**Background**

An FPV racing venue hires out aircraft by the session and trains beginners on them. It needs a ready-built FPV racing quadcopter, supplied without battery or handset. Hired aircraft hit gates and turf many times a day, and staff repair them at the trackside between heats. The maker is a small multirotor firm with routing, machining and board assembly; moulders, press shops, printers, sheet-metal and finishing firms are within reach.

**Goals**

- 1,500 aircraft a year.
- 5-inch propellers on a 230 mm motor diagonal.
- 13 N of thrust from each rotor on a four-cell pack, 16.8 V when full.
- No more than 380 g without the pack.
- A motor rises by less than 1 mm against the frame's centre at full thrust, so that the flight controller isn't fed arm vibration.
- Camera tilt can be set anywhere from 10 to 60 degrees with hand tools.
- A broken arm is changed at the trackside within 15 minutes, without soldering.
- The aircraft flies again after a 1.5 m drop on turf, in any attitude, with new propellers at most.

**Constraints**

- With propellers and pack off, it fits a case compartment of 250 x 200 x 90 mm.
- It carries packs of up to 185 g with an XT60 connector.
- It takes the venue's spares: flight boards with M3 mounting on a 30.5 mm square; cameras 19 mm wide with an M2 thread in each side; SMA video antennas; propellers for M5 studs; and motors held by four M3 screws, opposite pairs 16 or 19 mm apart.
- It flies in dry weather up to 35 °C, often over dusty ground.

**Design reasoning**

## What the brief asks of the structure

With a 185 g pack the aircraft weighs 351 + 185 = 536 g, or 5.3 N. Four rotors at 13 N give 52 N, ten times that. Hovering hardly loads the frame; full throttle and crashes size it. The load cases are:

- 13 N upward at each motor, about 76 mm outside the clamped centre;
- 40 A a motor in bursts, so 160 A from the pack;
- a 1.5 m drop: 0.536 x 9.81 x 1.5 = 7.9 J.

## Choosing the layout

| Choice | Taken | Alternative | Why the alternative loses |
|---|---|---|---|
| Motor pattern | Stretched X, 181.4 long x 141.4 wide | Square X, 162.6 each way | With the same motor pads it is 199 wide in a 200 slot, and front and rear discs are 36 apart instead of 54, so the rear rotors fly in more disturbed air |
| Arms | Four alike, clamped | One X-shaped plate | One broken arm means stripping the whole aircraft |
| Speed controllers | One four-in-one board in the centre | One on each arm | They would lie where gates hit, and an arm change would disturb them |
| Cover | Two arched rails with nose side plates | Flat top plate on posts | It needs a separate camera cage |

The stretch has a price. Left and right discs are 141.4 - 127 = 14 mm apart, and a front disc passes about 4 mm from the pod's nose.

## Arms that slide out

Each arm is a 4 mm plate, 12 mm wide at its waist, and one shape serves all four corners when turned over. Its root lies between a 1.5 mm centre plate and a 4 mm clamp plate. Two M3 screws pass through holes; the third, a board-stack screw, sits in a slot open toward the middle. With two screws out and that one slack, the arm slides out sideways under the boards.

Bending stress at full thrust peaks outside the clamp: 13 N x 60 mm / (13.5 x 4² / 6) = 22 MPa, against some 100 MPa even for phenolic laminate. Strength is enough in flight; stiffness decides. In phenolic, at 8 GPa and waist width throughout, the rise would be 13 x 76³ / (3 x 8,000 x 64) = 3.7 mm, so about 3 mm with the wider ends: three times the limit.

I take carbon laminate, routed with its weave along the arm. At 50 GPa the same sum gives 13 x 76³ / (3 x 50,000 x 64) = 0.6 mm, so about 0.5 mm with the wider ends, for 7 g more. Phenolic would have to be 6.5 mm thick, with longer screws and some 35 g more, which takes nearly all of the mass allowance.

Carbon conducts, though: it can short a chafed lead, and it screens an aerial that lies on it. So heat-shrink covers the leads' braid along the arm, but for 1 mm between its two lengths, and the receiver aerials lie on two phenolic bars of the receiver deck, 25 mm above the arms and at right angles to each other.

## A pod that carries camera and antenna

Two 6 mm rails stand 20 mm apart and arch over the boards. Two 5 mm standoffs tie them at the nose, where 2 mm side plates lie flush in recesses. The camera turns on one M2 screw a side, which clamps it through a spacer. The standoffs are also its end stops, at 0 and 78 degrees. An antenna bridge closes the arch at the tail.

## Motor: torque needed and torque given

A 127 mm disc needs at least 13^1.5 / √(2 x 1.2 x 0.0127) = 270 W of ideal power for 13 N. At a propeller efficiency of about 0.6 that is 450 W, or 0.15 N m at 28,000 rpm.

A direct-drive outrunner wound for 2,450 rpm/V gives 3.9 N mm an ampere: 0.10 N m at 26 A and 0.155 N m at 40 A. That exceeds the need by some 2%, without a gearbox to break, but the propeller efficiency is a guess and iron loss isn't counted, so 13 N isn't shown yet.

With 14 magnets the field alternates at 7 x 28,000 / 60 = 3.3 kHz, so the core is 30 sheets of 0.2 mm. Eddy loss goes with thickness squared; sheets of 0.35, such as M270-35A, would triple it, so I take the thin grade NO20.

Two shielded 4 x 9 x 4 bearings carry the shaft. An O-ring under the lower one takes up their play.

## Materials and processes at 1,500 a year

| Piece | Material | Process | What that asks of the shape |
|---|---|---|---|
| Arms | Carbon laminate | Routed | Weave along the arm; inside corners no tighter than the cutter |
| Centre plate, deck, side plates, bridge | Phenolic laminate | Routed | Inside corners no tighter than the cutter |
| Clamp plate, rails | Aluminium 7075-T6 | Milled | Work from two flat faces, plus the drilled feet and sloping seat on the rails |
| Motor base, bell top | Aluminium 7075-T6 | Turned, then milled | Seats that must share an axis finished in one chucking |
| Shaft | Stainless steel 420 | Turned, hardened, ground | Run-out groove beside the journal |
| Flux ring | Mild steel S235 | Turned from tube | Plain ring |
| Laminations, 180,000 a year | Electrical steel NO20 | Progressive die | Rounded slot corners |
| Propellers | PC | Injection moulded | Draft, cored hub |
| Standoffs, camera spacers | Aluminium 6061-T6 | Turned | Round |
| Heat sink | Aluminium 6061-T6 | Milled | Grooves as wide as a cutter |
| Battery pads | EPDM | Die cut | Flat outline |
| Two boards | FR4 | Etched and reflowed | Four 4 mm holes for grommets |

Bought: bearings, magnets, wire, camera, receiver, video transmitter, antenna, connectors, strap and fasteners.

## Wiring

Three 20 AWG leads run along each arm in braid, under heat-shrink from the motor to the root. Each receiver aerial is tied to its bar on the deck. The pack feeds the lower board through 14 AWG leads. The camera wires and antenna pigtail have spare loops, so the pod can be lifted before they are unplugged. Both boards ride in silicone grommets.

## Assembly and trackside repair

1. Join clamp and centre plates with slack stack screws; slide in and pin the arms.
2. Fit motors and leads, then lower board, upper board and receiver.
3. Build the pod, hold it over the frame, plug in its two leads and screw it down from below. Tighten all frame screws.
4. Fit antenna, pads and strap; propellers go on last.

To change an arm, take out four motor screws, the arm screw and the foot screw, and slacken the stack screw through its hole in the battery pad. The motor stays on its leads.

## Check against the brief

| Target | Verdict |
|---|---|
| 1,500 a year | The chosen processes suit it; hours and capacity to be worked out; not costed |
| 5-inch propellers, 230 mm diagonal | Met: 127 mm and 230 mm |
| 13 N a rotor at 16.8 V | To be tested on a thrust stand; torque margin is only some 2%. If it falls short, a more efficient propeller or a larger motor is needed |
| 380 g without pack | 351 g as modelled; to be checked again with new mount, leads and guards |
| Motor rise under 1 mm | Open: about 0.5 mm for the arm alone; the give of its clamped root and the centre plates has to be calculated and added |
| Camera tilt 10 to 60° | Met: 0 to 78° |
| Arm change in 15 minutes, no soldering | No soldering: met. Time to be tested |
| 1.5 m drop | To be tested |
| 250 x 200 x 90 case | Met: 222 x 178 x 77 |
| 185 g pack, XT60 | XT60 met; the 200 mm strap to be checked against the venue's pack sizes, and its grip to be tested |
| Venue's spares | Mounting sizes met: boards M3 on 30.5 mm, camera 19 mm with M2, SMA, M5 studs, motor slots for 16 to 19 mm. **Missed for flight boards: a spare must also match the lower board's pin header and carry video transmitter and buzzer** |
| Dry, dusty, 35 °C | Bearings are shielded; cooling to be tested |

Weak spots:

- **Arms.** A lead that wears through heat-shrink, braid and its own silicone would short on the carbon. Between motor base and heat-shrink the winding's tails have only their enamel, and for about 4 mm they pass 1.35 mm above the arm. Each arm, spares included, needs a strip of polyimide tape under them.
- **Receiver aerials.** Their tips stand about 20 mm outside the rails, where a gate can bend them; they need a guard unless they prove to spring back. Reception has to be tested in all attitudes.
- **Flight board.** A wired connector has to replace the pin header, with leads made up to suit the venue's boards, and the video transmitter and buzzer, now soldered to the flight board, need a mount of their own. Where that mount goes and what it weighs have to be worked out; 380 - 351 = 29 g is left for it, the leads and any guards.
- **Lens.** At 33 degrees of tilt it stands about 3 mm ahead of the rails, where a gate can strike it. The camera's pivot has to move back.
- **Antenna.** It rises 19 mm above the arch and lands first when inverted, yet only propellers may need replacing. It needs a guard or a stem that yields and recovers.
- **Rotor preload.** The O-ring gives an estimated 10 N. Full thrust exceeds that and can lift the shaft slightly off the upper bearing. A harder ring, or a gap below the present 0.9 mm, has to bring the preload above 13 N.
- **Video transmitter.** Its small heat sink relies on the airflow of flight; how long it can run on the ground has to be tested.
- **Supply.** There is no fuse; pulling the plug is the only isolation. The plug is rated at 60 A, so 160 A is for bursts of seconds only.

I haven't yet put the wired flight-board connector, the mount for transmitter and buzzer, the tape on the arms or the changes to camera pivot, antenna and rotor preload into the model that follows, and I won't release it without all of them.

design.py (build123d, millimetres) builds the pieces and their assembly, and ends with product, the parts list, where each made piece names the folder of its shop programs. Its other words: bodies: what moves as one, the first standing still; joins: how the copies of a body hold; joints: a tree, each at 0 in the pose drawn; holds_by: the pair that keeps a setting, or hand, or load; stops: copies that meet at the end of a range; cables: drawn only; order: each copy with the way it comes from, and how far; show: about six seconds of the product at work; yearly: how many are made in a year; spec: the ratings, loads, sizes and flows of such a product; drives: what moves each axis; tools: tool points with their payload; balances: it walks, flies, swims or balances. Part 1 of 2:

FILE: design.py
"""Five-inch FPV racing quadcopter on a 230 mm stretched X. The nose points to -x, the left side to -y."""
import math

from build123d import *


# ---------------------------------------------------------------- frame
MOTOR_X, MOTOR_Y = 90.7, 70.7
ARM_T, PLATE_T, SIDE_T = 4, 1.5, 2
ARM_ANGLE = 33.5  # between an arm's centre line and the long axis
ARM_GAP = 0.2  # between the roots of a front and a rear arm
ARM_SHANK = [(-48, 5.3, 150), (-17, 8.2, 30)]  # along from the motor, half width, corner radius
ARM_PAD = [(1.8, 16.2, 20), (14.2, 15.9, 8.2), (15, -21, 5.7)]  # its two lobes make the outline of 222 x 178
ARM_SHOULDER, ARM_NOTCH = (17.3, 33.1, 12), (34.4, 23.3, 6.5)
WAIST = (5, 17.8, 7)
PRONG_X, PRONG_IN, PRONG_OUT = 44, 8.5, 15.6
PLATE_WING = [(18.2, 33.4, 3.5), (30.5, 27.8, 10), (34.4, 23.3, 14)]
TAIL_NOTCH_X = 27.5
TONGUE = [(-28.2, PRONG_IN, 1), (-33.1, 4, 9)]
NOSE_SLOTS, NOSE_SLOT_W = [(-27, -29.8, 4.1), (-23.8, -25.3, 2.2)], 2  # x of the ends, x of the crown, half span
STACK_PITCH = 30.5  # standard flight stack square, M3
ARM_SCREW = 24.1
FOOT_X, FOOT_Y = 39.1, 13
M3_CLEAR, M3_CORE, DRILL_POINT = 3.2, 2.5, 140
PAD_HOLE_D, PAD_SLOT = 8.5, (8, 9.5)  # motor seat for M3 on 16 x 16 and on 16 x 19
SINK_D = 5.7  # countersink for DIN 7991 M3
STACK_SINK = 0.5  # how far the heads of the stack screws lie under the face
PRESS_NUT_D, PRESS_NUT_H, PRESS_NUT_HOLE, PRESS_NUT_SHANK, PRESS_NUT_BITE = 5.6, 1.5, 4.2, 1.4, 0.06
CLAMP_T = 4
CLAMP_CORNERS = [(8.5, 16, 2), (11, 22.4, 6), (20, 32.4, 3), (32.3, 24.3, 4), (16, 8, 8)]
CLAMP_WINDOW = (20, 17, 4)
STRAP_W, STRAP_T, CHANNEL_W, CHANNEL_DEPTH, CHANNEL_BEVEL = 15, 1, 18, 2.2, 0.6  # the channel takes straps up to 2 thick
GRIP_T, GRIP_HOLE_D = 1, 6  # the holes let the stack screws through
GRIP_CORNERS = [(9.5, 15.5, 2), (12, 22, 6), (17.5, 28, 2), (24.5, 17.8, 2), (15, 8.4, 9)]
CLAMP_Z = GRIP_T
ARM_Z = CLAMP_Z + CLAMP_T
ARM_TOP = ARM_Z + ARM_T
DECK_LEVEL = ARM_TOP + PLATE_T  # top of the centre plate, on which pod and stack stand

# ---------------------------------------------------------------- pod; points are (x, height over the centre plate)
RAIL_T, RAIL_IN, RAIL_BREAK = 6, 10, 0.3
RAIL_OUT = RAIL_IN + RAIL_T
RAIL_BACK = [(-43.2, 0), (-43.8, 4.5), (-46.3, 9.3), (-49.6, 15.2), (-51.6, 24), (-50.2, 32.3), (-45, 39.8), (-36, 45.6), (-24, 47.8),
             (-10, 44.8), (10, 35.5), (23, 27.8), (32, 21), (37.9, 14), (41.4, 6.5), (42.3, 0)]
RAIL_BELLY = [(-35.3, 0), (-36.1, 6), (-39, 11.6), (-43, 19), (-44.4, 25), (-43, 31), (-39, 36), (-33, 39.3), (-25, 40.4),
              (-17, 39), (0, 32.2), (12, 26), (22, 19.6), (29.5, 13.2), (34, 6.2), (35.3, 0)]
RAIL_SLOTS, RAIL_SLOT_W = [((-11, 40.6), (-9, 39.9)), ((-2.5, 37.1), (12.7, 29.7)), ((19.4, 25.5), (25.6, 21.3))], 3
CHEEK_SLOTS, CHEEK_SLOT_W = [((-40.4, 38.2), (-36.5, 41.1), (-32.2, 43)), ((-48.1, 20.8), (-48.2, 25.8), (-47.1, 30.6))], 2.8
STANDOFFS, STANDOFF_D, STANDOFF_THREAD = [(-24.4, 44.1), (-45.3, 14.5)], 5, 7.5
SIDE_REAR, SIDE_STEP, SIDE_PLAY = -18.3, 9.3, 0.2
SIDE_CHIN = [(SIDE_REAR, 16.4, 16), (-34.9, 0.3, 0.5), (-35.7, 6, 10), (-37.2, SIDE_STEP + SIDE_PLAY, 1)]
PIVOT, PIVOT_D = (-29.8, 23.6), 2.4
TILT_SLOT = (8.9, 20, -92, 2)  # radius, first angle, arc, width
CLAW_ANGLES, CLAW_TIP, CLAW_HEEL = (108, 127, 146, 165), (9, 0.8), (12.2, 1.35)  # distance from the pivot, radius
FOOT_THREAD, FOOT_DRILL = 5.5, 7
BRIDGE_AT, BRIDGE_SLOPE = (33.8, 16.4), 49  # middle of its seat on the rails
BRIDGE_W, BRIDGE_SCREW_Y, BRIDGE_PLAY, BRIDGE_RELIEF_D = 8.6, 12.8, 0.4, 3.8
SMA_DROP, SMA_HOLE_D, SMA_BOSS_R = 2, 6.5, 5.7  # takes a 1/4-36 SMA bulkhead
CAMERA_TILT, CAMERA_RANGE = 33, (0, 78)  # from one standoff to the other; it is flown at 0 to 60
CAMERA_W, CAMERA_BACK, CAMERA_FRONT = 19, 4, 9  # standard micro camera, M2 at each side
LENS_BARREL_D, LENS_HEAD_D, LENS_HEAD, LENS_TIP, LENS_GLASS_D = 13.2, 14, 19.5, 24, 9
CAMERA_THREAD, CAMERA_INLET, LENS_LIP = 4.5, (-4.7, -5), 0.4  # y and z of the JST SH socket in its back
CAMERA_SPACER = (5, 2.2, RAIL_OUT - SIDE_T - CAMERA_W / 2)  # outside, bore, length

# ---------------------------------------------------------------- motor 2306, 12 teeth and 14 magnets; heights are over the arm
BASE_D, BASE_T, BASE_FOOT_W, BASE_SCALLOP, BASE_BOLT_R = 22.5, 3, 5.2, 3, 8
BEARING_BORE, BEARING_D, BEARING_W, BEARING_INNER_D, BEARING_SHOULDER_D = 4, 9, 4, 5.6, 7.8  # 684ZZ
BALL_D, BALL_R, BALL_PLAY = 1.6, 3.25, 0.03  # the row of balls is drawn as one ring
BEARING_Z, BEARING_PRESS = (1.5, 8.5), 0.012  # the seats are N7
PRELOAD_CORD, PRELOAD_GAP = 1.2, 0.9  # an O-ring 4 x 1.2 under the lower inner ring takes up both bearings' play and undersize, and preloads them with about 10 N
TUBE_D, TUBE_SEAT_D, TUBE_TOP = 10.8, 12, 12.5
KEYWAY_D, KEYWAY_DEPTH, KEY_PLAY = 2.5, 0.3, 0.05  # a round groove along the tube takes the key of each sheet
KEYWAY_R = (TUBE_D + KEYWAY_D) / 2 - KEYWAY_DEPTH
LEAD_IN = 0.3
STATOR_D, STATOR_BORE, STATOR_YOKE_D, STATOR_Z = 23, 10.9, 12.8, 4.9
SHEET_T, SHEETS, TEETH = 0.2, 30, 12
STACK_H, COAT_T = SHEETS * SHEET_T, 0.15  # epoxy on the ends and in the slots of the stack
TOOTH_W, SHOE_R, SHOE_W, SLOT_FILLET = 1.8, 10.5, 4.5, 0.2
COIL_START, COIL_TURNS, COIL_PITCH, COIL_HALF_W, COIL_STRAIGHT = 6.7, 6, 0.6, (1.6, 2), 4.8  # turns of the outer layer
BELL_D, RING_BORE, RING_Z, RING_TOP = 28.4, 26.2, 3.9, 12.3
MAGNETS, MAGNET_T, MAGNET_W, MAGNET_H, MAGNET_GLUE = 14, 1.35, 3.5, 7, 0.03
MAGNET_TOP, MAGNET_PLAY = 11.1, 0.1  # each magnet stands in a notch of the bell's spigot
SPIGOT_Z, SPIGOT_BORE, SPIGOT_PLAY = 9.1, 24.4, 0.03  # the spigot centres the ring, and the play takes the epoxy
PUTTY_T, PUTTY_W, PUTTY_H = 0.6, 4, 1  # a usual dab of balancing putty; its size and place differ from bell to bell
RIM_TOP, SPOKE_END, SEAT_Z, SEAT_D = 13.2, 13.4, 17.2, 9.6
HUB_Z, HUB_FLAT_D, BELL_EAVE = 14, 12, 12.4  # underside of the bell
SPOKE_GAP, SPOKE_OUTER = (2.2, 1.7), (3.7, 2.9)  # half widths of a pair of spokes, at the hub and at the rim
WINDOW_IN, WINDOW_OUT, WINDOW_R = 6.2, 11.9, 1.3
SEAT_GROOVES, SEAT_GROOVE_DEPTH = 8, 0.25
SHAFT_D, SHAFT_PRESS, SHAFT_PLAY, SHAFT_TOP = 5, 0.03, 0.01, SEAT_Z + 13  # standard M5 propeller shaft, over a thread longer than hub and nut
SHAFT_FLANGE_D, SHAFT_FLANGE_Z = 7.5, 12.9  # squares the bell and takes the nut's pull, clear of the bearing's outer ring
SHAFT_THREAD_Z, SHAFT_BORE, SHAFT_BORE_DEPTH = 20.5, 2.6, 15
SHAFT_END = BEARING_Z[0] - PRELOAD_GAP  # the retaining screw draws its washer against this end, not against the bearing
SHAFT_KNURL, SHAFT_RELIEF = (14.3, 16.1), (3.8, 0.7)  # knurl in the bell, from and to; run-out of the ground journal, across and wide
RETAINER_D, RETAINER_CORE, RETAINER_THREAD, RETAINER_WASHER_T = 2.5, 2.05, 6, 0.5
PROP_HUB_D, PROP_HUB_H, PROP_BORE, PROP_DRAFT, BLADES = 13.5, 7, 5.1, 1, 3
PROP_POCKETS, PROP_POCKET_R, PROP_POCKET_D, PROP_POCKET_DEPTH = 6, 4.7, 2, 5
# aerofoil with a round nose: root of the share of the chord, share of the camber, share of the thickness
FOIL = [(0, 0, 0), (0.25, 0.25, 0.72), (0.5, 0.8, 0.98), (0.75, 0.98, 0.7), (1, 0.2, 0)]
BLADE_EDGE, BLADE_BLEND = 0.3, 0.6  # land on the trailing edge; radius at the hub
BLADE_TAIL, BLADE_SHOULDER = 1.2, 0.85
# 5 x 4 inch blade: radius, y and z of the leading edge, y and z of the trailing edge, thickness, camber
BLADE = [(4.6, 4, 5.6, -4, 1.6, 1.9, 0.3), (10, 4.6, 6, -5, 0.9, 1.8, 0.4), (18, 5.6, 6.3, -6.4, 0, 1.6, 0.6),
         (27, 6.1, 6.3, -7.2, -0.3, 1.5, 0.7), (36, 5.8, 6.2, -7.1, 0.6, 1.3, 0.6), (45, 4.8, 6.1, -6.2, 2.2, 1.1, 0.5),
         (53, 3.4, 6, -4.8, 3.5, 1.05, 0.3), (59.5, 1.6, 5.9, -3.6, 4.5, 1, 0.2), (63.4, -0.6, 5.6, -3, 5, 0.8, 0.1)]
# name, side of x, side of y, turning way from above, angle of the spokes, angle of the first blade
ROTORS = [("front left", -1, -1, -1, 59, 27), ("front right", -1, 1, 1, 72, 3), ("rear right", 1, 1, -1, 11, 36), ("rear left", 1, -1, 1, 20, 24)]

# ---------------------------------------------------------------- sleeves on the motor leads; lengths run inward from the motor
LOOM_START, LOOM_HEIGHT, LOOM_RISE = 12, 1.75, 3
LEAD_D, LEAD_PITCH, SPLICE_L = 1.7, 1.8, 5  # 20 AWG silicone wire
BRAID_W, BRAID_H, BRAID_WALL, BRAID_SPAN, BRAID_MESH = 7.2, 3.4, 0.5, (12, 61), (4.2, 1.1)
SHRINK_WALL, SHRINK_NECK, OUTER_SHRINK = 0.4, (6.6, 2.6), (6, 8, 57)  # the outer one reaches the inner, so that no lead chafes on the carbon
INNER_SHRINK_START, INNER_SHRINK_BEND, INNER_SHRINK_R, INNER_SHRINK_TAIL = 58, 17, 15, 16.5
TIE_AT, TIE_W, TIE_T = 18.5, 2.5, 1  # tie and aerial are placed outward along a bar of the receiver deck
AERIAL_SPAN, AERIAL_D, COAX_D = (15, 42), 2.6, 1.2

# ---------------------------------------------------------------- board stack
BOARD, BOARD_T, BOARD_R = 36, 1.6, 2.7
LOW_SPACER, MID_SPACER, SPACER_D = 2, 4, 6
GROMMET_HOLE, GROMMET_D, GROMMET_LIP, GROMMET_SQUEEZE = 4, 5.5, 1, 0.1  # both boards ride in standard M3 damping grommets
ESC_Z = DECK_LEVEL + PRESS_NUT_H + LOW_SPACER + GROMMET_LIP
ESC_TOP = ESC_Z + BOARD_T
FC_Z = ESC_TOP + MID_SPACER + 2 * GROMMET_LIP
FC_TOP = FC_Z + BOARD_T
PHASE_TAB, PHASE_PAD_X, PHASE_PAD_Y = (23.4, 38.6), (2.1, 5.9, 9.7), 17.8
BATTERY_TAB, BATTERY_PAD = (25, 12), (21.7, 3.1)
LINK_AT, LINK_PITCH, LINK_PINS, LINK_BAR, LINK_SOCKET_H = (-14.7, 0), 1.27, 5, 1.4, 4.3  # 2 x 5 header and socket; the spacers stop them 0.3 apart
VTX_AT, VTX_SIZE, THERMAL_PAD_T = (0, 9), (20, 15, 1.4), 0.5
SINK_SIZE, SINK_GROOVE_W, SINK_GROOVE_DEPTH, SINK_BEVEL = (22, 18, 2.5), 2, 1.3, 0.3
SINK_GROOVES, SINK_PITCH, SINK_FIRST, SINK_SPINE, SINK_NAME = 6, 3.5, -9.2, 4, 11
CAMERA_SOCKET_AT, RECEIVER_SOCKET_AT = (-17.4, -4.7), (17.4, -7.8)  # mouths of two JST SH sockets, 4 ways
SH_SOCKET, SH_PLUG, SH_DEPTH, SH_GRIP, SH_PRESS = (4.3, 6, 2.9), (5, 1.9), 3, 2, 0.04
MMCX_AT, MMCX_SIZE, MMCX_BORE = (18, 8.7), (5.6, 5, 3.6), 2.4  # standard MMCX jack
BUZZER_AT, BUZZER_D, BUZZER_L, BUZZER_LEGS, BUZZER_PAD_X = (-21.3, 8.7, FC_Z - 3.6), 9, 5.5, 4, -16.6
CAPACITOR_AT, CAPACITOR_D, CAPACITOR_L, CAPACITOR_LEG_D = (25.6, -6.4, ESC_TOP + 2.9), 10, 13, 0.8
CAPACITOR_LEGS = [[(-1.8, 0, -1.8), (-1.8, 1.1, -1.8), (-2.6, 1.1, -2.1), (-2.6, 1.1, -2.9)], [(1.8, 0, 1.8), (1.8, 4, 1.8), (-2.6, 7.2, 1.8), (-2.6, 7.2, -2.9)]]
PLUG_AT, PLUG_TURN = (84, -2.9, 7.5), -8
XT60_W, XT60_H, XT60_L, XT60_PITCH, XT60_SHEATH = 15.6, 8.1, 24, 7.2, 10.5  # standard XT60H
XT60_PIN_D, XT60_CUP = 3.5, 5
XT60_SEAM = [(-0.8, 9), (0, 6), (0.9, 3.3), (0.3, 0)]  # the wavy edge of the sheath: beyond its length, from the middle
XT60_RIBS, XT60_RIB = (3.2, 5.8), (10.5, 1.6, 0.4)
BATTERY_LEAD_D = 3.7  # 14 AWG silicone wire
NUT_AF, NUT_H, POST_H = 5.5, 2.4, 5
NUT_Z = FC_TOP + GROMMET_LIP
RX_DECK_Z = NUT_Z + NUT_H + POST_H
RX_DECK_EAR, RX_DECK_END, RX_DECK_W, RX_TIE_X, RX_NOTCH_W = 2.9, -2, 15, -8.5, 4
RX_BAR, RX_BAR_W, RX_BAR_AT = [(9, 23, 2), (12.5, 19.5, 2), (RX_DECK_END, 5, 2)], 4.95, (-4.75, 5.75)  # at 45 degrees, out past the rails; middle of its root
RECEIVER_X, RECEIVER_SIZE, RECEIVER_CAN, TAPE_T = -10, (16, 11, 3.6), (7, 2.8), 1
SMA_D, SMA_AF, SMA_THREAD, SMA_NUT_H, SMA_FLANGE = 6.35, 8, 9.5, 1.8, 1.5  # standard SMA, 1/4-36
SMA_WASHER = (10, 6.5, 0.5)  # outside, bore, thickness
ANTENNA_NUT, ANTENNA_FLATS, ANTENNA_SEAM = (6.5, 14), 12.2, 62
ANTENNA = [(3.5, 14), (3.5, 27), (2.8, 28), (2.1, 29.5), (2.1, 48), (5.5, 48), (5.5, 46), (6.7, 46), (6.7, 52.5), (5.8, 56), (7, 59.5),
           (12, 60.5), (12, 63.5), (11, 64), (10.5, 66.5), (7, 68)]  # radius, distance from the bridge's seat

ON_BASE = (Align.CENTER, Align.CENTER, Align.MIN)
HANGING = (Align.CENTER, Align.CENTER, Align.MAX)
FROM_X = (Align.MIN, Align.CENTER, Align.CENTER)
TO_X = (Align.MAX, Align.CENTER, Align.CENTER)
LOOM = Pos(-LOOM_START, 0, LOOM_HEIGHT) * Rot(0, LOOM_RISE, 0)  # where the sleeves begin, seen from a motor
QUADRANTS = [(sx, sy) for _, sx, sy, *_ in ROTORS]


# ================================================================ sketch helpers
def polar(radius, angle, about=(0, 0)):
    return about[0] + radius * math.cos(math.radians(angle)), about[1] + radius * math.sin(math.radians(angle))


def square(half_x, half_y=None):
    """One point in each quadrant, in the order of the rotors."""
    return [(sx * half_x, sy * (half_y or half_x)) for sx, sy in QUADRANTS]


def across_x(corners):
    return [(x, -y, r) for x, y, r in reversed(corners)]


def across_y(corners):
    return [(-x, y, r) for x, y, r in reversed(corners)]


def outline(corners):
    """A polygon from corners (x, y, radius)."""
    if sum(a[0] * b[1] - a[1] * b[0] for a, b in zip(corners, corners[1:] + corners[:1])) < 0:
        corners = corners[::-1]
    with BuildSketch() as sketch:
        Polygon(*[c[:2] for c in corners], align=None)
        for x, y, r in corners:
            if r:
                fillet(sketch.vertices().sort_by_distance((x, y, 0))[0], r)
    return sketch.sketch


def turned(profile):
    """The half section of a round piece from points (radius, z), to revolve about z."""
    with BuildSketch(Plane.XZ) as sketch:
        with BuildLine():
            Polyline(profile, close=True)
        make_face()
    return sketch.sketch


def slot_between(a, b, width):
    with BuildSketch() as sketch:
        SlotCenterPoint(((a[0] + b[0]) / 2, (a[1] + b[1]) / 2), b, width)
    return sketch.sketch


def curved_slot(points, width):
    with BuildSketch() as sketch:
        SlotArc(Edge.make_three_point_arc(*points), width)
    return sketch.sketch


def hexagon(across_flats, z=0):
    with BuildSketch(Plane.XY.offset(z)) as sketch:
        RegularPolygon(across_flats / 2, 6, major_radius=False)
    return sketch.sketch


def point_depth(diameter):
    return diameter / 2 / math.tan(math.radians(DRILL_POINT / 2))


# ================================================================ frame
def on_arm(x, y, *radius):
    """A place on the frame, as seen from the rear right motor along its arm."""
    at = Vector(x - MOTOR_X, y - MOTOR_Y).rotate(Axis.Z, -ARM_ANGLE)
    return at.X, at.Y, *radius


PRONG = [(PRONG_X, PRONG_OUT, 3), (PRONG_X, PRONG_IN, 2.5)]
ARM_HOLES = [on_arm(ARM_SCREW, ARM_SCREW), on_arm(FOOT_X, FOOT_Y)]


def make_arm():
    """The origin is on the motor's axis; turned over, the same piece serves the other side."""
    root = [ARM_NOTCH, *PRONG, (ARM_GAP / 2, PRONG_IN, 1), (ARM_GAP / 2, WAIST[1], 0), WAIST, ARM_SHOULDER]
    stack = STACK_PITCH / 2
    with BuildPart() as arm:
        with BuildSketch():
            add(outline([*ARM_SHANK, *ARM_PAD, *across_x(ARM_SHANK), *[on_arm(*corner) for corner in root]]))
            with Locations(*ARM_HOLES):
                Circle(M3_CLEAR / 2, mode=Mode.SUBTRACT)
            # open at the stack screw, so that the arm slides out once that is slack and the other two are out
            add(slot_between(on_arm(stack, 0), on_arm(stack, stack), M3_CLEAR), mode=Mode.SUBTRACT)
            Circle(PAD_HOLE_D / 2, mode=Mode.SUBTRACT)
            with PolarLocations(sum(PAD_SLOT) / 2, 4, 45):
                SlotCenterToCenter(PAD_SLOT[1] - PAD_SLOT[0], M3_CLEAR, mode=Mode.SUBTRACT)
        extrude(amount=ARM_T / 2, both=True)
    return arm.part


def make_centre_plate():
    rear = [WAIST, *PLATE_WING, *PRONG]
    half = [*reversed(TONGUE), *across_y(rear), *rear, (TAIL_NOTCH_X, PRONG_IN, 2)]
    with BuildPart() as plate:
        with BuildSketch():
            add(outline(half + across_x(half)))
            with Locations(*square(ARM_SCREW), *square(FOOT_X, FOOT_Y)):
                Circle(M3_CLEAR / 2, mode=Mode.SUBTRACT)
            with Locations(*square(STACK_PITCH / 2)):
                Circle(PRESS_NUT_HOLE / 2, mode=Mode.SUBTRACT)
            for ends, crown, span in NOSE_SLOTS:
                add(curved_slot([(ends, span), (crown, 0), (ends, -span)], NOSE_SLOT_W), mode=Mode.SUBTRACT)
        extrude(amount=PLATE_T)
    return plate.part


CHANNEL_MOUTHS = [(s * y, s * inward) for s in (-1, 1) for y, inward in ((CLAMP_CORNERS[0][1], -1), (CLAMP_WINDOW[1] / 2, 1))]


def channel_bevel(y):
    """A vee as long as the strap is wide, with round ends, whose flanks pass through the floor of the channel."""
    reach = 2 * CHANNEL_BEVEL
    with BuildPart() as vee:
        with BuildSketch(Plane.YZ), Locations((y, CLAMP_T - CHANNEL_DEPTH)):
            Polygon((0, -reach), (reach, 0), (-reach, 0), align=None)
        extrude(amount=STRAP_W / 2, both=True)
        with Locations(*[(s * STRAP_W / 2, y, CLAMP_T - CHANNEL_DEPTH) for s in (-1, 1)]):
            Cone(0, reach, reach, align=HANGING)
    return vee.part


def make_clamp_plate():
    half = across_y(CLAMP_CORNERS) + CLAMP_CORNERS
    with BuildPart() as clamp:
        with BuildSketch():
            add(outline(half + across_x(half)))
            RectangleRounded(*CLAMP_WINDOW, mode=Mode.SUBTRACT)
            with Locations(*square(ARM_SCREW)):
                Circle(3 / 2, mode=Mode.SUBTRACT)  # M3
        extrude(amount=CLAMP_T)
        with Locations((0, 0, CLAMP_T)):
            Box(CHANNEL_W, 2 * BOARD, CHANNEL_DEPTH, align=HANGING, mode=Mode.SUBTRACT)  # for the battery strap
        for y, inward in CHANNEL_MOUTHS:  # bevels on the four edges that the strap is drawn over
            add(channel_bevel(y - inward * CHANNEL_BEVEL), mode=Mode.SUBTRACT)
        with Locations(Rot(180, 0, 0)), Locations(*square(STACK_PITCH / 2)):
            CounterSinkHole(M3_CLEAR / 2, SINK_D / 2 + STACK_SINK, counter_sink_angle=90)
    return clamp.part


def make_battery_pad():
    with BuildPart() as pad:
        with BuildSketch():
            add(outline(GRIP_CORNERS + across_x(GRIP_CORNERS)))
            with Locations((STACK_PITCH / 2, STACK_PITCH / 2), (STACK_PITCH / 2, -STACK_PITCH / 2)):
                Circle(GRIP_HOLE_D / 2, mode=Mode.SUBTRACT)
        extrude(amount=GRIP_T, dir=(0, 0, 1))
    return pad.part


def make_battery_strap():
    """Drawn shut round the clamp plate, as it is without a battery"""
    width, height = 2 * CLAMP_CORNERS[0][1] + 1.6, CLAMP_T - CHANNEL_DEPTH
    with BuildPart() as strap:
        with BuildSketch(Plane.YZ), Locations((0, height / 2)):
            RectangleRounded(width + 2 * STRAP_T, height + 2 * STRAP_T, 0.5 + STRAP_T)
            RectangleRounded(width, height, 0.5, mode=Mode.SUBTRACT)
        extrude(amount=STRAP_W / 2, both=True)
    return strap.part


# ================================================================ pod
def rail_profile(hollow=True):
    """The side view of the pod, with or without the room under the arch."""
    with BuildSketch() as sketch:
        with BuildLine():
            Spline(RAIL_BACK)
            if hollow:
                Spline(RAIL_BELLY)
                Line(RAIL_BACK[0], RAIL_BELLY[0])
                Line(RAIL_BACK[-1], RAIL_BELLY[-1])
            else:
                Line(RAIL_BACK[0], RAIL_BACK[-1])
        make_face()
    return sketch.sketch


def cheek_openings():
    """Slots and screw holes that side plate and rail share."""
    with BuildSketch() as sketch:
        for points in CHEEK_SLOTS:
            add(curved_slot(points, CHEEK_SLOT_W))
        with Locations(*STANDOFFS):
            Circle(M3_CLEAR / 2)
    return sketch.sketch


BRIDGE_NORMAL = polar(1, 90 - BRIDGE_SLOPE)


def rail(side):
    """A rail lying flat, its inner face on z = 0; side 1 is the left one, -1 its mirror image."""
    seat = Plane((*BRIDGE_AT, BRIDGE_SCREW_Y - RAIL_IN), x_dir=(0, 0, 1), z_dir=(*BRIDGE_NORMAL, 0))
    foot_hole = [(0, 0), (3 / 2, 0), (3 / 2, FOOT_THREAD), (M3_CORE / 2, FOOT_THREAD), (M3_CORE / 2, FOOT_DRILL), (0, FOOT_DRILL + point_depth(M3_CORE))]
    with BuildPart() as tapped:
        revolve(turned(foot_hole), Axis.Z)
    with BuildPart() as part:
        with BuildSketch():
            add(rail_profile())
            add(cheek_openings(), mode=Mode.SUBTRACT)
            for a, b in RAIL_SLOTS:
                add(slot_between(a, b, RAIL_SLOT_W), mode=Mode.SUBTRACT)
        extrude(amount=RAIL_T)
        faces = part.faces().sort_by(Axis.Z)
        chamfer([e for f in (faces[0], faces[-1]) for e in f.edges() if e.geom_type == GeomType.BSPLINE or e.center().X > SIDE_REAR and e.center().Y > 1], RAIL_BREAK)
        with Locations((SIDE_REAR + SIDE_PLAY, SIDE_STEP, RAIL_T)):  # recess for the side plate
            Box(50, 50, SIDE_T, align=(Align.MAX, Align.MIN, Align.MAX), mode=Mode.SUBTRACT)
        with Locations(seat):  # seat of the antenna bridge
            Box(3 * RAIL_T, BRIDGE_W + BRIDGE_PLAY, 5, align=ON_BASE, mode=Mode.SUBTRACT)
            Cylinder(3 / 2, 8, align=HANGING, mode=Mode.SUBTRACT)  # M3
            Cone(0, BRIDGE_RELIEF_D / 2, BRIDGE_RELIEF_D / 2, align=HANGING, mode=Mode.SUBTRACT)  # clears the cone of the screw's head
        with Locations(*[Location((x, 0, FOOT_Y - RAIL_IN), (-90, 0, 0)) for x in (-FOOT_X, FOOT_X)]):
            add(tapped.part, mode=Mode.SUBTRACT)
        if side < 0:
            mirror(about=Plane.XY, mode=Mode.REPLACE)
    return part.part


def make_left_rail():
    return rail(1)


def make_right_rail():
    return rail(-1)


def claw():
    """One teardrop of the paw mark, lying along x from the pivot."""
    (near, small), (far, big) = CLAW_TIP, CLAW_HEEL
    flank = 90 + math.degrees(math.asin((big - small) / (far - near)))
    with BuildSketch() as sketch:
        with BuildLine():
            tip = ThreePointArc(polar(small, flank, (near, 0)), (near - small, 0), polar(small, -flank, (near, 0)))
            heel = ThreePointArc(polar(big, -flank, (far, 0)), (far + big, 0), polar(big, flank, (far, 0)))
            Line(tip @ 1, heel @ 0)
            Line(heel @ 1, tip @ 0)
        make_face()
    return sketch.sketch


def side_plate(side):
    """A side plate lying flat, its inner face on z = 0; side 1 is the left one, -1 its mirror image."""
    radius, first, arc, width = TILT_SLOT
    with BuildPart() as plate:
        with BuildSketch():
            add(rail_profile(hollow=False))
            add(outline([(SIDE_REAR, 60, 0), *SIDE_CHIN, (-60, SIDE_STEP + SIDE_PLAY, 0), (-60, 60, 0)]), mode=Mode.INTERSECT)
            add(cheek_openings(), mode=Mode.SUBTRACT)
            add(curved_slot([polar(radius, first + arc * k / 2, PIVOT) for k in range(3)], width), mode=Mode.SUBTRACT)
            with Locations(PIVOT):
                Circle(PIVOT_D / 2, mode=Mode.SUBTRACT)
                for angle in CLAW_ANGLES:
                    add(claw(), rotation=angle, mode=Mode.SUBTRACT)
        extrude(amount=SIDE_T, dir=(0, 0, 1))
        with Locations(*[(x, h, SIDE_T) for x, h in STANDOFFS]):
            CounterSinkHole(M3_CLEAR / 2, SINK_D / 2, counter_sink_angle=90)
        if side < 0:
            mirror(about=Plane.XY, mode=Mode.REPLACE)
    return plate.part


def make_left_side_plate():
    return side_plate(1)


def make_right_side_plate():
    return side_plate(-1)


def make_standoff():
    """Tapped M3 from both ends. The knurl along its whole length is drawn plain"""
    radius, length = STANDOFF_D / 2, 2 * RAIL_IN
    with BuildPart() as standoff:
        Cylinder(radius, length, align=ON_BASE)
        chamfer(standoff.edges().filter_by(GeomType.CIRCLE), LEAD_IN)
        Hole(M3_CORE / 2)
        with Locations((0, 0, 0), (0, 0, length - STANDOFF_THREAD)):
            Cylinder(3 / 2, STANDOFF_THREAD, align=ON_BASE, mode=Mode.SUBTRACT)
    return standoff.part


def make_antenna_bridge():
    """x runs down the slope of the rails."""
    with BuildPart() as bridge:
        with BuildSketch() as sketch:
            RectangleRounded(BRIDGE_W, 2 * RAIL_OUT, 0.5)
            with Locations((SMA_DROP, 0)):
                Circle(SMA_BOSS_R)
            fillet(sketch.vertices().filter_by_position(Axis.Y, -SMA_BOSS_R, SMA_BOSS_R).filter_by_position(Axis.X, 0, BRIDGE_W / 2 + 0.1), 2)
            with Locations((SMA_DROP, 0)):
                Circle(SMA_HOLE_D / 2, mode=Mode.SUBTRACT)
        extrude(amount=PLATE_T)
        with Locations((0, BRIDGE_SCREW_Y, PLATE_T), (0, -BRIDGE_SCREW_Y, PLATE_T)):
            CounterSinkHole(M3_CLEAR / 2, SINK_D / 2, counter_sink_angle=90)
    return bridge.part


def make_receiver_deck():
    """On the two front stack screws, behind the camera's swing, with notches for the tie and a bar for each aerial. The bare frame's deck on four posts
    has no room between this stack and the rails."""
    front, back, tip, side = -STACK_PITCH / 2 - RX_DECK_EAR, -STACK_PITCH / 2 + RX_DECK_EAR, STACK_PITCH / 2 + RX_DECK_EAR, RX_DECK_W / 2
    notch, floor = RX_TIE_X + RX_NOTCH_W / 2, RECEIVER_SIZE[1] / 2
    half = [(front, tip, 2.8), (back, tip, 2.8), (back, floor, 2), (notch, floor, 0.8), (notch, side, 0.8), *RX_BAR]
    with BuildPart() as deck:
        with BuildSketch():
            add(outline(half + across_x(half)))
            with Locations(*square(STACK_PITCH / 2)[:2]):
                Circle(M3_CLEAR / 2, mode=Mode.SUBTRACT)
        extrude(amount=PLATE_T, dir=(0, 0, 1))
    return deck.part


def make_camera():
    """Looks along -x; the origin is on its pivot."""
    with BuildPart() as camera:
        with BuildSketch(Plane.YZ.offset(-CAMERA_FRONT)):
            RectangleRounded(CAMERA_W, CAMERA_W, 2.5)
        extrude(amount=CAMERA_FRONT + CAMERA_BACK)
        chamfer(camera.faces().sort_by(Axis.X)[0].edges(), 1.2)
        with Locations(Rot(0, -90, 0)):
            Cylinder(LENS_BARREL_D / 2, LENS_HEAD - 3, align=ON_BASE)  # lens holder
            Cylinder(12 / 2, LENS_HEAD, align=ON_BASE)  # M12 barrel
            with Locations((0, 0, LENS_HEAD)):
                Cylinder(LENS_HEAD_D / 2, LENS_TIP - LENS_HEAD, align=ON_BASE)
        chamfer(camera.edges().group_by(Axis.X)[0], 0.8)
        with Locations(Location((-LENS_TIP, 0, 0), (0, -90, 0))):
            Hole(LENS_GLASS_D / 2, 1.5)
        with Locations(Location((1 - LENS_TIP, 0, 0), (0, -90, 0))):  # the groove that holds the glass
            Cylinder(LENS_GLASS_D / 2 + LENS_LIP, 0.5, align=HANGING, mode=Mode.SUBTRACT)
        with Locations((CAMERA_BACK, *CAMERA_INLET)):
            Box(SH_DEPTH, *SH_PLUG, align=TO_X, mode=Mode.SUBTRACT)
        with Locations(*[Location((0, s * CAMERA_W / 2, 0), (-90 * s, 0, 0)) for s in (-1, 1)]):
            Cylinder(2 / 2, CAMERA_THREAD, align=HANGING, mode=Mode.SUBTRACT)  # M2
    return camera.part


def make_camera_glass():
    with BuildPart() as glass:
        with BuildSketch():
            with BuildLine():
                Polyline((-LENS_TIP - 0.6, 0), (-LENS_TIP + 1.5, 0), (-LENS_TIP + 1.5, LENS_GLASS_D / 2 + LENS_LIP), (-LENS_TIP + 1, LENS_GLASS_D / 2 + LENS_LIP),
                         (-LENS_TIP + 1, LENS_GLASS_D / 2), (-LENS_TIP + 0.6, LENS_GLASS_D / 2))
                TangentArc((-LENS_TIP - 0.6, 0), (-LENS_TIP + 0.6, LENS_GLASS_D / 2), tangent=(0, 1))
            make_face()
        revolve(axis=Axis.X)
    return glass.part


# ================================================================ motor
def base_cross():
    """The four feet of a motor base; the leads leave between two of them, toward -x."""
    with BuildSketch() as sketch:
        Rectangle(2 * BASE_D, BASE_FOOT_W, rotation=45)
        Rectangle(2 * BASE_D, BASE_FOOT_W, rotation=-45)
        Circle(TUBE_SEAT_D / 2 + 1)
        fillet([v for v in sketch.vertices() if Vector(v).length < BASE_D / 2 and min(abs(v.X), abs(v.Y)) > 0.1], BASE_SCALLOP)
    return sketch.sketch


def make_motor_base():
    bore, shoulder, tube = (BEARING_D - BEARING_PRESS) / 2, BEARING_SHOULDER_D / 2, TUBE_D / 2
    low, high = BEARING_Z[0] + BEARING_W, BEARING_Z[1]
    profile = [(bore + LEAD_IN, 0), (BASE_D / 2, 0), (BASE_D / 2, BASE_T - LEAD_IN), (BASE_D / 2 - LEAD_IN, BASE_T), (TUBE_SEAT_D / 2, BASE_T),
               (TUBE_SEAT_D / 2, STATOR_Z), (tube, STATOR_Z), (tube, TUBE_TOP - LEAD_IN), (tube - LEAD_IN / 2, TUBE_TOP), (bore + LEAD_IN / 2, TUBE_TOP),
               (bore, TUBE_TOP - LEAD_IN), (bore, high), (shoulder, high), (shoulder, low), (bore, low), (bore, LEAD_IN)]
    with BuildPart() as base:
        revolve(turned(profile), Axis.Z)
        extrude(base_cross(), TUBE_TOP, mode=Mode.INTERSECT)
        with PolarLocations(BASE_BOLT_R, 4, 45):
            Cylinder(3 / 2, BASE_T, align=ON_BASE, mode=Mode.SUBTRACT)  # M3 on 16 x 16
        with Locations((KEYWAY_R, 0, STATOR_Z)):
            Cylinder(KEYWAY_D / 2, TUBE_TOP, align=ON_BASE, mode=Mode.SUBTRACT)
    return base.part


def stator_star(coat=0.0):
    """Yoke, teeth and shoes, bare or under their coat; the rim stays bare."""
    yoke, tooth, shoe, half_shoe = STATOR_YOKE_D / 2 + coat, TOOTH_W / 2 + coat, SHOE_R - coat, SHOE_W / 2 + coat
    with BuildSketch() as sketch:
        Circle(yoke)
        with PolarLocations(0, TEETH):
            Rectangle(STATOR_D / 2, 2 * tooth, align=(Align.MIN, Align.CENTER))
        with PolarLocations(shoe, TEETH):
            Rectangle(2, 2 * half_shoe, align=(Align.MIN, Align.CENTER))
        Circle(STATOR_D / 2 - coat, mode=Mode.INTERSECT)
        corners = [polar(math.hypot(x, y), 360 / TEETH * k + s * math.degrees(math.atan2(y, x))) for k in range(TEETH) for s in (-1, 1)
                   for x, y in ((yoke, tooth), (shoe, tooth), (shoe, half_shoe))]
        if not coat:
            fillet([sketch.vertices().sort_by_distance((*c, 0))[0] for c in corners], SLOT_FILLET)
    return sketch.sketch


def make_lamination():
    with BuildPart() as sheet:
        with BuildSketch():
            add(stator_star())
            Circle(STATOR_BORE / 2, mode=Mode.SUBTRACT)
            with Locations((KEYWAY_R, 0)):  # key, at the root of a tooth
                Circle(KEYWAY_D / 2 - KEY_PLAY)
            add(stator_star(), mode=Mode.INTERSECT)
        extrude(amount=SHEET_T)
    return sheet.part


def make_stator_coat():
    """Epoxy powder, fused on the bonded stack with its bore and seat masked."""
    with BuildPart() as coat:
        with BuildSketch(Plane.XY.offset(STATOR_Z - COAT_T)):
            add(stator_star(COAT_T))
            Circle(TUBE_SEAT_D / 2 + COAT_T, mode=Mode.SUBTRACT)
        extrude(amount=STACK_H + 2 * COAT_T)
        with BuildSketch(Plane.XY.offset(STATOR_Z)):
            add(stator_star())
        extrude(amount=STACK_H, mode=Mode.SUBTRACT)
    return coat.part


def make_winding():
    """Twelve coils with their links and three tails; a coil's layers are drawn as one"""
    middle, (slim, fat) = STATOR_Z + STACK_H / 2, COIL_HALF_W
    crests = [slim + (fat - slim) * k / (COIL_TURNS - 1) for k in range(COIL_TURNS)]
    roots = [(COIL_START + k * COIL_PITCH, crests[max(k - 1, 0)] - 0.2) for k in range(COIL_TURNS + 1)]
    with BuildSketch(Plane.XY.offset(COIL_STRAIGHT / 2)) as section:
        with BuildLine():
            for a, b, crest in zip(roots, roots[1:], crests):
                ThreePointArc(a, ((a[0] + b[0]) / 2, crest), b)
            Polyline(roots[-1], (roots[-1][0], 0), (COIL_START, 0), roots[0])
        make_face()
    with BuildPart() as coil:
        revolve(section.sketch, Axis((0, 0, COIL_STRAIGHT / 2), (1, 0, 0)), 90)
        extrude(section.sketch, COIL_STRAIGHT / 2, dir=(0, 0, -1))
        mirror(about=Plane.XZ)
        mirror(about=Plane.XY)
        Box(2 * STATOR_D, TOOTH_W + 2 * COAT_T, STACK_H + 2 * COAT_T, mode=Mode.SUBTRACT)
    with BuildPart() as winding:
        with Locations((0, 0, middle)), PolarLocations(0, TEETH):
            add(coil.part)
        with BuildSketch(Plane.XY.offset(STATOR_Z - 1)):  # links between the coils, close under the stack and clear of the motor screws
            Circle(COIL_START + 0.25)
            Circle(STATOR_YOKE_D / 2 + 0.1, mode=Mode.SUBTRACT)
        extrude(amount=0.8)
        with BuildSketch(Plane.XZ):
            high, low = LOOM_HEIGHT + 0.4, LOOM_HEIGHT - 0.4
            Polygon((0.2 - COIL_START, STATOR_Z - 0.4), (-7.9, STATOR_Z - 1), (-8.8, high), (-LOOM_START - 1, high), (-LOOM_START - 1, low), (-8.3, low),
                    (-7.5, BASE_T + 0.5), (0.2 - COIL_START, STATOR_Z - 0.8), align=None)
        tail = extrude(amount=0.4, both=True, mode=Mode.PRIVATE)
        with Locations((0, 0), (0.1, LEAD_PITCH), (0.1, -LEAD_PITCH)):
            add(tail)
        # the three splices to the leads lie side by side, each in its own insulation, and are drawn as one
        extrude(LOOM * oval(*[size - 2 * SHRINK_WALL for size in SHRINK_NECK], -SPLICE_L), SPLICE_L)
    return winding.part


def make_bearing_outer():
    with BuildPart() as ring:
        shield = BEARING_INNER_D / 2 + 0.05
        revolve(turned([(3.8, 0), (BEARING_D / 2, 0), (BEARING_D / 2, BEARING_W), (3.8, BEARING_W), (3.8, BEARING_W - 0.3),
                        (shield, BEARING_W - 0.3), (shield, 0.3), (3.8, 0.3)]), Axis.Z)
        chamfer(ring.edges().filter_by(GeomType.CIRCLE).group_by(SortBy.RADIUS)[-1], 0.2)
        with Locations((0, 0, BEARING_W / 2)):
            Torus(BALL_R, BALL_D / 2)
    return ring.part


def sleeve(outside, bore, length):
    with BuildPart() as part:
        Cylinder(outside / 2, length, align=ON_BASE)
        Hole(bore / 2)
    return part.part


def make_bearing_inner():
    with BuildPart() as ring:
        add(sleeve(BEARING_INNER_D, BEARING_BORE, BEARING_W))
        chamfer(ring.edges().filter_by(GeomType.CIRCLE).group_by(SortBy.RADIUS)[0], 0.15)
        with Locations((0, 0, BEARING_W / 2)):
            Torus(BALL_R, BALL_D / 2 + BALL_PLAY, mode=Mode.SUBTRACT)
    return ring.part


def make_preload_ring():
    """Drawn free; washer and inner ring press into it."""
    with BuildPart() as ring:
        Torus((BEARING_BORE + PRELOAD_CORD) / 2, PRELOAD_CORD / 2)
    return ring.part


def spoke_pairs():
    """The top view of the four pairs of spokes with the hub between them."""
    (hub, rim), end = SPOKE_OUTER, BELL_D / 2 + 1
    with BuildSketch() as sketch:
        with PolarLocations(0, 4):
            Polygon((0, 0), (hub, -hub), (end, -rim), (end, rim), (hub, hub), align=None)
        fillet([v for v in sketch.vertices() if Vector(v).length < 2 * hub], WINDOW_R)
        with PolarLocations(0, 4):
            add(outline([(WINDOW_IN, SPOKE_GAP[0], WINDOW_R), (end + 1, SPOKE_GAP[1], 0), (end + 1, -SPOKE_GAP[1], 0), (WINDOW_IN, -SPOKE_GAP[0], WINDOW_R)]),
                mode=Mode.SUBTRACT)
    return sketch.sketch


def bell_windows():
    with BuildSketch() as sketch:
        Circle(WINDOW_OUT)
        add(spoke_pairs(), mode=Mode.SUBTRACT)
        corners = [v for v in sketch.vertices() if Vector(v).length > WINDOW_OUT - 0.01 and min(abs(v.X), abs(v.Y)) > 0.1]
        fillet(corners, WINDOW_R)
    return sketch.sketch


def make_bell_top():
    bore, spigot = SHAFT_D / 2, (RING_BORE - SPIGOT_PLAY) / 2
    profile = [(bore + LEAD_IN, HUB_Z), (HUB_FLAT_D / 2, HUB_Z), (SPIGOT_BORE / 2, BELL_EAVE), (SPIGOT_BORE / 2, SPIGOT_Z), (spigot - LEAD_IN / 2, SPIGOT_Z),
               (spigot, SPIGOT_Z + LEAD_IN), (spigot, RING_TOP), (BELL_D / 2, RING_TOP), (BELL_D / 2, SPOKE_END), (SEAT_D / 2, SEAT_Z), (bore, SEAT_Z),
               (bore, HUB_Z + LEAD_IN)]
    with BuildPart() as bell:
        revolve(turned(profile), Axis.Z)
        revolve(turned([(BELL_D / 2, RIM_TOP - LEAD_IN), (BELL_D / 2, RIM_TOP - LEAD_IN + 2), (BELL_D / 2 - 2, RIM_TOP - LEAD_IN + 2)]), Axis.Z, mode=Mode.SUBTRACT)  # bevel of the rim
        with BuildSketch(Plane.XY.offset(SPIGOT_Z)), PolarLocations(SPIGOT_BORE / 2, MAGNETS):  # notches that space the magnets and take their torque
            Rectangle(BELL_D - SPIGOT_BORE, MAGNET_W + MAGNET_PLAY)
        extrude(amount=MAGNET_TOP - SPIGOT_Z, mode=Mode.SUBTRACT)
        with BuildSketch(Plane.XY.offset(RIM_TOP)):  # the cone is cut down to the rim, and the spokes stay
            Circle(BELL_D / 2 + 0.5)
            add(spoke_pairs(), mode=Mode.SUBTRACT)
        extrude(amount=SEAT_Z, mode=Mode.SUBTRACT)
        extrude(bell_windows(), SEAT_Z, dir=(0, 0, 1), mode=Mode.SUBTRACT)
        with BuildSketch(Plane.YZ):  # grooves that grip the propeller
            Polygon((0, SEAT_Z - SEAT_GROOVE_DEPTH), (1, SEAT_Z - SEAT_GROOVE_DEPTH + 1), (-1, SEAT_Z - SEAT_GROOVE_DEPTH + 1), align=None)
        groove = extrude(amount=WINDOW_IN, mode=Mode.PRIVATE)
        with PolarLocations(0, SEAT_GROOVES):
            add(groove, mode=Mode.SUBTRACT)
    return bell.part


def make_flux_ring():
    with BuildPart() as ring:
        with Locations((0, 0, RING_Z)):
            add(sleeve(BELL_D, RING_BORE, RING_TOP - RING_Z))
        chamfer(ring.edges().filter_by(GeomType.CIRCLE).group_by(Axis.Z)[0].sort_by(SortBy.RADIUS)[-1], LEAD_IN)
        chamfer(ring.edges().filter_by(GeomType.CIRCLE).group_by(Axis.Z)[-1].sort_by(SortBy.RADIUS)[0], LEAD_IN / 2)
    return ring.part


def make_magnet():
    back = RING_BORE / 2 - MAGNET_GLUE
    with BuildPart() as magnet:
        with BuildSketch(Plane.XY.offset(MAGNET_TOP - MAGNET_H)):
            Circle(back)
            Circle(back - MAGNET_T, mode=Mode.SUBTRACT)
            Rectangle(BELL_D, MAGNET_W, align=(Align.MIN, Align.CENTER), mode=Mode.INTERSECT)
        extrude(amount=MAGNET_H)
    return magnet.part


def make_south_magnet():
    """The same arc, magnetised the other way."""
    return make_magnet()


def make_balancing_putty():
    with BuildPart() as putty:
        with BuildSketch(Plane.XY.offset(MAGNET_TOP + 0.2)):
            Circle(SPIGOT_BORE / 2)
            Circle(SPIGOT_BORE / 2 - PUTTY_T, mode=Mode.SUBTRACT)
            Rectangle(BELL_D, PUTTY_W, align=(Align.MIN, Align.CENTER), mode=Mode.INTERSECT)
        extrude(amount=PUTTY_H)
    return putty.part

def make_motor_shaft():
    """The knurl that carries the nut's tightening torque into the bell is drawn plain"""
    journal, collar, seat, stud = (BEARING_BORE - SHAFT_PLAY) / 2, BEARING_INNER_D / 2, (SHAFT_D + SHAFT_PRESS) / 2, SHAFT_D / 2
    low, floor, neck, run_out = SHAFT_END, SHAFT_TOP - SHAFT_BORE_DEPTH, SHAFT_RELIEF[0] / 2, TUBE_TOP - SHAFT_RELIEF[1]
    profile = [(RETAINER_D / 2, low), (journal - 0.2, low), (journal, low + LEAD_IN), (journal, run_out), (neck, run_out), (neck, TUBE_TOP),
               (collar, TUBE_TOP), (collar, SHAFT_FLANGE_Z), (SHAFT_FLANGE_D / 2, SHAFT_FLANGE_Z), (SHAFT_FLANGE_D / 2, HUB_Z), (seat, HUB_Z),
               (seat, SEAT_Z - LEAD_IN), (stud, SEAT_Z), (stud, SHAFT_TOP - 0.5), (stud - 0.5, SHAFT_TOP), (SHAFT_BORE / 2, SHAFT_TOP), (SHAFT_BORE / 2, floor),
               (RETAINER_CORE / 2, floor - point_depth(SHAFT_BORE - RETAINER_CORE)), (RETAINER_CORE / 2, low + RETAINER_THREAD), (RETAINER_D / 2, low + RETAINER_THREAD)]
    with BuildPart() as shaft:
        revolve(turned(profile), Axis.Z)
    return shaft.part


def blade_line(row, lift=0.0):
    """Points across a blade from the leading to the trailing edge: its camber line (lift 0), back (1) or face (-1)."""
    radius, lead_y, lead_z, trail_y, trail_z, thickness, camber = row
    lead, trail, up = Vector(radius, lead_y, lead_z), Vector(radius, trail_y, trail_z), Vector(0, 0, 1)
    chord = (trail - lead) * max(1 - BLADE_TAIL / (trail - lead).length, 0.75)
    return [*[lead + chord * root ** 2 + up * (camber * arch + lift * (BLADE_SHOULDER * root + (thickness - BLADE_SHOULDER / 2) * belly) / 2) for root, arch, belly in FOIL],
            trail + up * lift * BLADE_EDGE / 2]


def blade_section(row):
    """One curve over the back, round the nose and along the face; then the tail."""
    back_edge, *points, face_edge = blade_line(row, 1)[:0:-1] + blade_line(row, -1)
    return Face(Wire([Edge.make_spline(points, parameters=list(range(len(points)))), *Wire.make_polygon([points[-1], face_edge, back_edge, points[0]], close=False).edges()]))


def propeller(way):
    """way 1 turns anticlockwise seen from above, -1 is its mirror image. Drilling the bore takes the central gate away."""
    hub, bore, half = PROP_HUB_D / 2, PROP_BORE / 2, PROP_HUB_H / 2
    draft = half * math.tan(math.radians(PROP_DRAFT))
    with BuildPart() as blade:
        loft([blade_section(row) for row in BLADE])
    with BuildPart() as part:
        revolve(turned([(bore, 0), (hub - draft, 0), (hub, half), (hub - draft, PROP_HUB_H), (bore, PROP_HUB_H)]), Axis.Z)
        with PolarLocations(0, BLADES):
            add(blade.part)
        fillet([e for e in part.edges().filter_by(GeomType.BSPLINE) if all(abs(math.hypot((e @ t).X, (e @ t).Y) - hub) < 0.1 for t in (0, 0.5, 1))], BLADE_BLEND)
        with PolarLocations(PROP_POCKET_R, PROP_POCKETS, 30):
            Cone(PROP_POCKET_D / 2, PROP_POCKET_D / 2 - 0.1, PROP_POCKET_DEPTH, align=ON_BASE, mode=Mode.SUBTRACT)
        if way < 0:
            mirror(about=Plane.XZ, mode=Mode.REPLACE)
    return part.part


def make_anticlockwise_propeller():
    return propeller(1)


def make_clockwise_propeller():
    return propeller(-1)


# ================================================================ sleeves, with the leads along -x
def oval(width, height, x, wall=0):
    with BuildSketch(Plane.YZ.offset(x)) as sketch:
        SlotOverall(width, height)
        if wall:
            SlotOverall(width - 2 * wall, height - 2 * wall, mode=Mode.SUBTRACT)
    return sketch.sketch


def make_braid():
    """The weave is drawn as an open mesh where it shows"""
    (start, end), (pitch, opening) = BRAID_SPAN, BRAID_MESH
    first, last = OUTER_SHRINK[2], INNER_SHRINK_START
    meshes = [(-first - pitch * (k + row % 2 / 2), 1.05 * row) for row in range(-2, 3) for k in range(round((last - first) / pitch) + 1)]
    with BuildPart() as braid:
        extrude(oval(BRAID_W, BRAID_H, -end, BRAID_WALL), end - start)
        with BuildSketch(), Locations(*[m for m in meshes if -m[0] < end - 2]):
            Polygon((opening, 0), (0, opening / 2), (-opening, 0), (0, -opening / 2), align=None)
        extrude(amount=BRAID_H, mode=Mode.SUBTRACT)
    return braid.part


def make_outer_shrink():
    neck, shoulder, end = OUTER_SHRINK
    sizes = [(*SHRINK_NECK, 0), (*SHRINK_NECK, -neck), *[(BRAID_W + 2 * SHRINK_WALL, BRAID_H + 2 * SHRINK_WALL, -x) for x in (shoulder, end)]]
    with BuildPart() as tube:
        loft([oval(w, h, x) for w, h, x in sizes], ruled=True)
        loft([oval(w - 2 * SHRINK_WALL, h - 2 * SHRINK_WALL, x) for w, h, x in sizes], ruled=True, mode=Mode.SUBTRACT)
    return tube.part


def inner_shrink_path():
    with BuildLine() as path:
        lap = Line((-INNER_SHRINK_START, 0), (-BRAID_SPAN[1], 0))
        bend = JernArc(lap @ 1, lap % 1, INNER_SHRINK_R, -INNER_SHRINK_BEND)
        PolarLine(bend @ 1, INNER_SHRINK_TAIL, direction=bend % 1)
    return path.wire()


def make_inner_shrink():
    with BuildPart() as tube:
        sweep(oval(BRAID_W + 2 * SHRINK_WALL, BRAID_H + 2 * SHRINK_WALL, -INNER_SHRINK_START, SHRINK_WALL), inner_shrink_path())
    return tube.part


def make_aerial():
    """The end of a receiver aerial in its sleeve; it lies along a bar of the receiver deck."""
    with BuildPart() as aerial:
        Cylinder(AERIAL_D / 2, AERIAL_SPAN[1] - AERIAL_SPAN[0], rotation=(0, -90, 0), align=ON_BASE)
        fillet(aerial.edges().group_by(Axis.X)[-1], 1)
    return aerial.part


def tie_round(half, head_z):
    """A cable tie drawn tight round a bundle, from the corners of half its section; the head lies on the +y side."""
    bundle = outline(half + across_y(half))
    with BuildPart() as tie:
        with BuildSketch(Plane.YZ):
            add(bundle)
            offset(amount=TIE_T)
            with Locations((half[0][0] + 1.8, head_z)):
                RectangleRounded(3.4, 4.6, 0.6)  # head
            add(bundle, mode=Mode.SUBTRACT)
        extrude(amount=TIE_W / 2, both=True)
    return tie.part


def make_cable_tie():
    """Drawn round a bar of the receiver deck and its aerial; z = 0 is the top of the bar."""
    return tie_round([(RX_BAR_W / 2, -PLATE_T, 0.1), (RX_BAR_W / 2, 0.3, 0.3), (1, AERIAL_D, 1)], -0.5)


def make_receiver_tie():
    """Drawn round deck and receiver; z = 0 is the underside of the receiver."""
    side, (can, top) = RECEIVER_SIZE[1] / 2, RECEIVER_CAN
    return tie_round([(side, -TAPE_T - PLATE_T, 0.1), (side, top - 0.8, 0.3), (can / 2 + 0.1, top, 0.5)], -0.5)


# ================================================================ board stack
def make_speed_controller():
    with BuildPart() as board:
        with BuildSketch() as sketch:
            RectangleRounded(BOARD, BOARD, BOARD_R)
            RectangleRounded(*PHASE_TAB, 0.6)
            with Locations((BATTERY_TAB[0] / 2, 0)):
                RectangleRounded(*BATTERY_TAB, 1)
            inside = [*square(PHASE_TAB[0] / 2, BOARD / 2), (BOARD / 2, BATTERY_TAB[1] / 2), (BOARD / 2, -BATTERY_TAB[1] / 2)]
            fillet([sketch.vertices().sort_by_distance((*c, 0))[0] for c in inside], 0.6)
            with Locations(*square(STACK_PITCH / 2)):
                Circle(GROMMET_HOLE / 2, mode=Mode.SUBTRACT)
        extrude(amount=BOARD_T)
    return board.part


def make_flight_board():
    with BuildPart() as board:
        with BuildSketch():
            RectangleRounded(BOARD, BOARD, BOARD_R)
            with Locations(*square(STACK_PITCH / 2)):
                Circle(GROMMET_HOLE / 2, mode=Mode.SUBTRACT)
        extrude(amount=BOARD_T)
    return board.part


def make_grommet():
    """z = 0 is the underside of the board. Its lips are drawn free, and press into spacer and nut."""
    lip, neck, low, high = GROMMET_D / 2, GROMMET_HOLE / 2, -GROMMET_LIP - GROMMET_SQUEEZE, BOARD_T + GROMMET_LIP + GROMMET_SQUEEZE
    with BuildPart() as grommet:
        revolve(turned([(3 / 2, low), (lip, low), (lip, 0), (neck, 0), (neck, BOARD_T), (lip, BOARD_T), (lip, high), (3 / 2, high)]), Axis.Z)
        fillet([e for e in grommet.edges().filter_by(GeomType.CIRCLE).group_by(SortBy.RADIUS)[-1] if not 0 <= round(e.arc_center.Z, 2) <= BOARD_T], 0.4)
    return grommet.part


def heat_sink_grooves():
    """Ends of the grooves: six from each long edge, and one from each short edge."""
    length, width, _ = SINK_SIZE
    half = [((SINK_FIRST + k * SINK_PITCH, width / 2 + SINK_GROOVE_W), (SINK_FIRST + k * SINK_PITCH, (SINK_SPINE + SINK_GROOVE_W) / 2)) for k in range(SINK_GROOVES)]
    half.append(((length / 2 + SINK_GROOVE_W, 0), ((SINK_NAME + SINK_GROOVE_W) / 2, 0)))
    return half + [((-a[0], -a[1]), (-b[0], -b[1])) for a, b in half]


def make_heat_sink():
    with BuildPart() as sink:
        Box(*SINK_SIZE, align=ON_BASE)
        with BuildSketch(Plane.XY.offset(SINK_SIZE[2])):
            for a, b in heat_sink_grooves():
                add(slot_between(a, b, SINK_GROOVE_W))
        extrude(amount=-SINK_GROOVE_DEPTH, mode=Mode.SUBTRACT)
        chamfer([e for e in sink.faces().sort_by(Axis.Z)[-1].edges() if abs(e.center().Y) < SINK_GROOVE_W / 2 + 0.01], SINK_BEVEL)  # the two end grooves
    return sink.part


def slab(length, width, height, radius=0.5):
    with BuildPart() as part:
        with BuildSketch():
            RectangleRounded(length, width, radius)
        extrude(amount=height)
    return part.part


def make_video_transmitter():
    return slab(*VTX_SIZE)


def make_thermal_pad():
    return slab(*VTX_SIZE[:2], THERMAL_PAD_T)


def make_receiver_tape():
    return slab(RECEIVER_SIZE[0] - 2, RECEIVER_SIZE[1] - 1, TAPE_T)


def make_receiver():
    length, width, height = RECEIVER_SIZE
    with BuildPart() as receiver:
        add(slab(length, width, 1.8))
        with Locations((-2, 0, 1.8)):
            Box(RECEIVER_CAN[0], RECEIVER_CAN[0], RECEIVER_CAN[1] - 1.8, align=ON_BASE)  # radio chip under its can
        with Locations((length / 2 - 2, 3, 1.8), (length / 2 - 2, -3, 1.8)):
            Cylinder(1.2, height - 1.8, align=ON_BASE)  # aerial sockets
    return receiver.part


def make_link_header():
    with BuildPart() as header:
        Box(3.4, LINK_PINS * LINK_PITCH, LINK_BAR, align=ON_BASE)
        with GridLocations(LINK_PITCH, LINK_PITCH, 2, LINK_PINS):
            Box(0.4, 0.4, LINK_BAR + 3, align=ON_BASE)
    return header.part


def make_link_socket():
    with BuildPart() as socket:
        Box(3.1, LINK_PINS * LINK_PITCH + 0.4, LINK_SOCKET_H, align=ON_BASE)
        with GridLocations(LINK_PITCH, LINK_PITCH, 2, LINK_PINS):
            Box(0.4, 0.4, 3.4, align=ON_BASE, mode=Mode.SUBTRACT)
    return socket.part
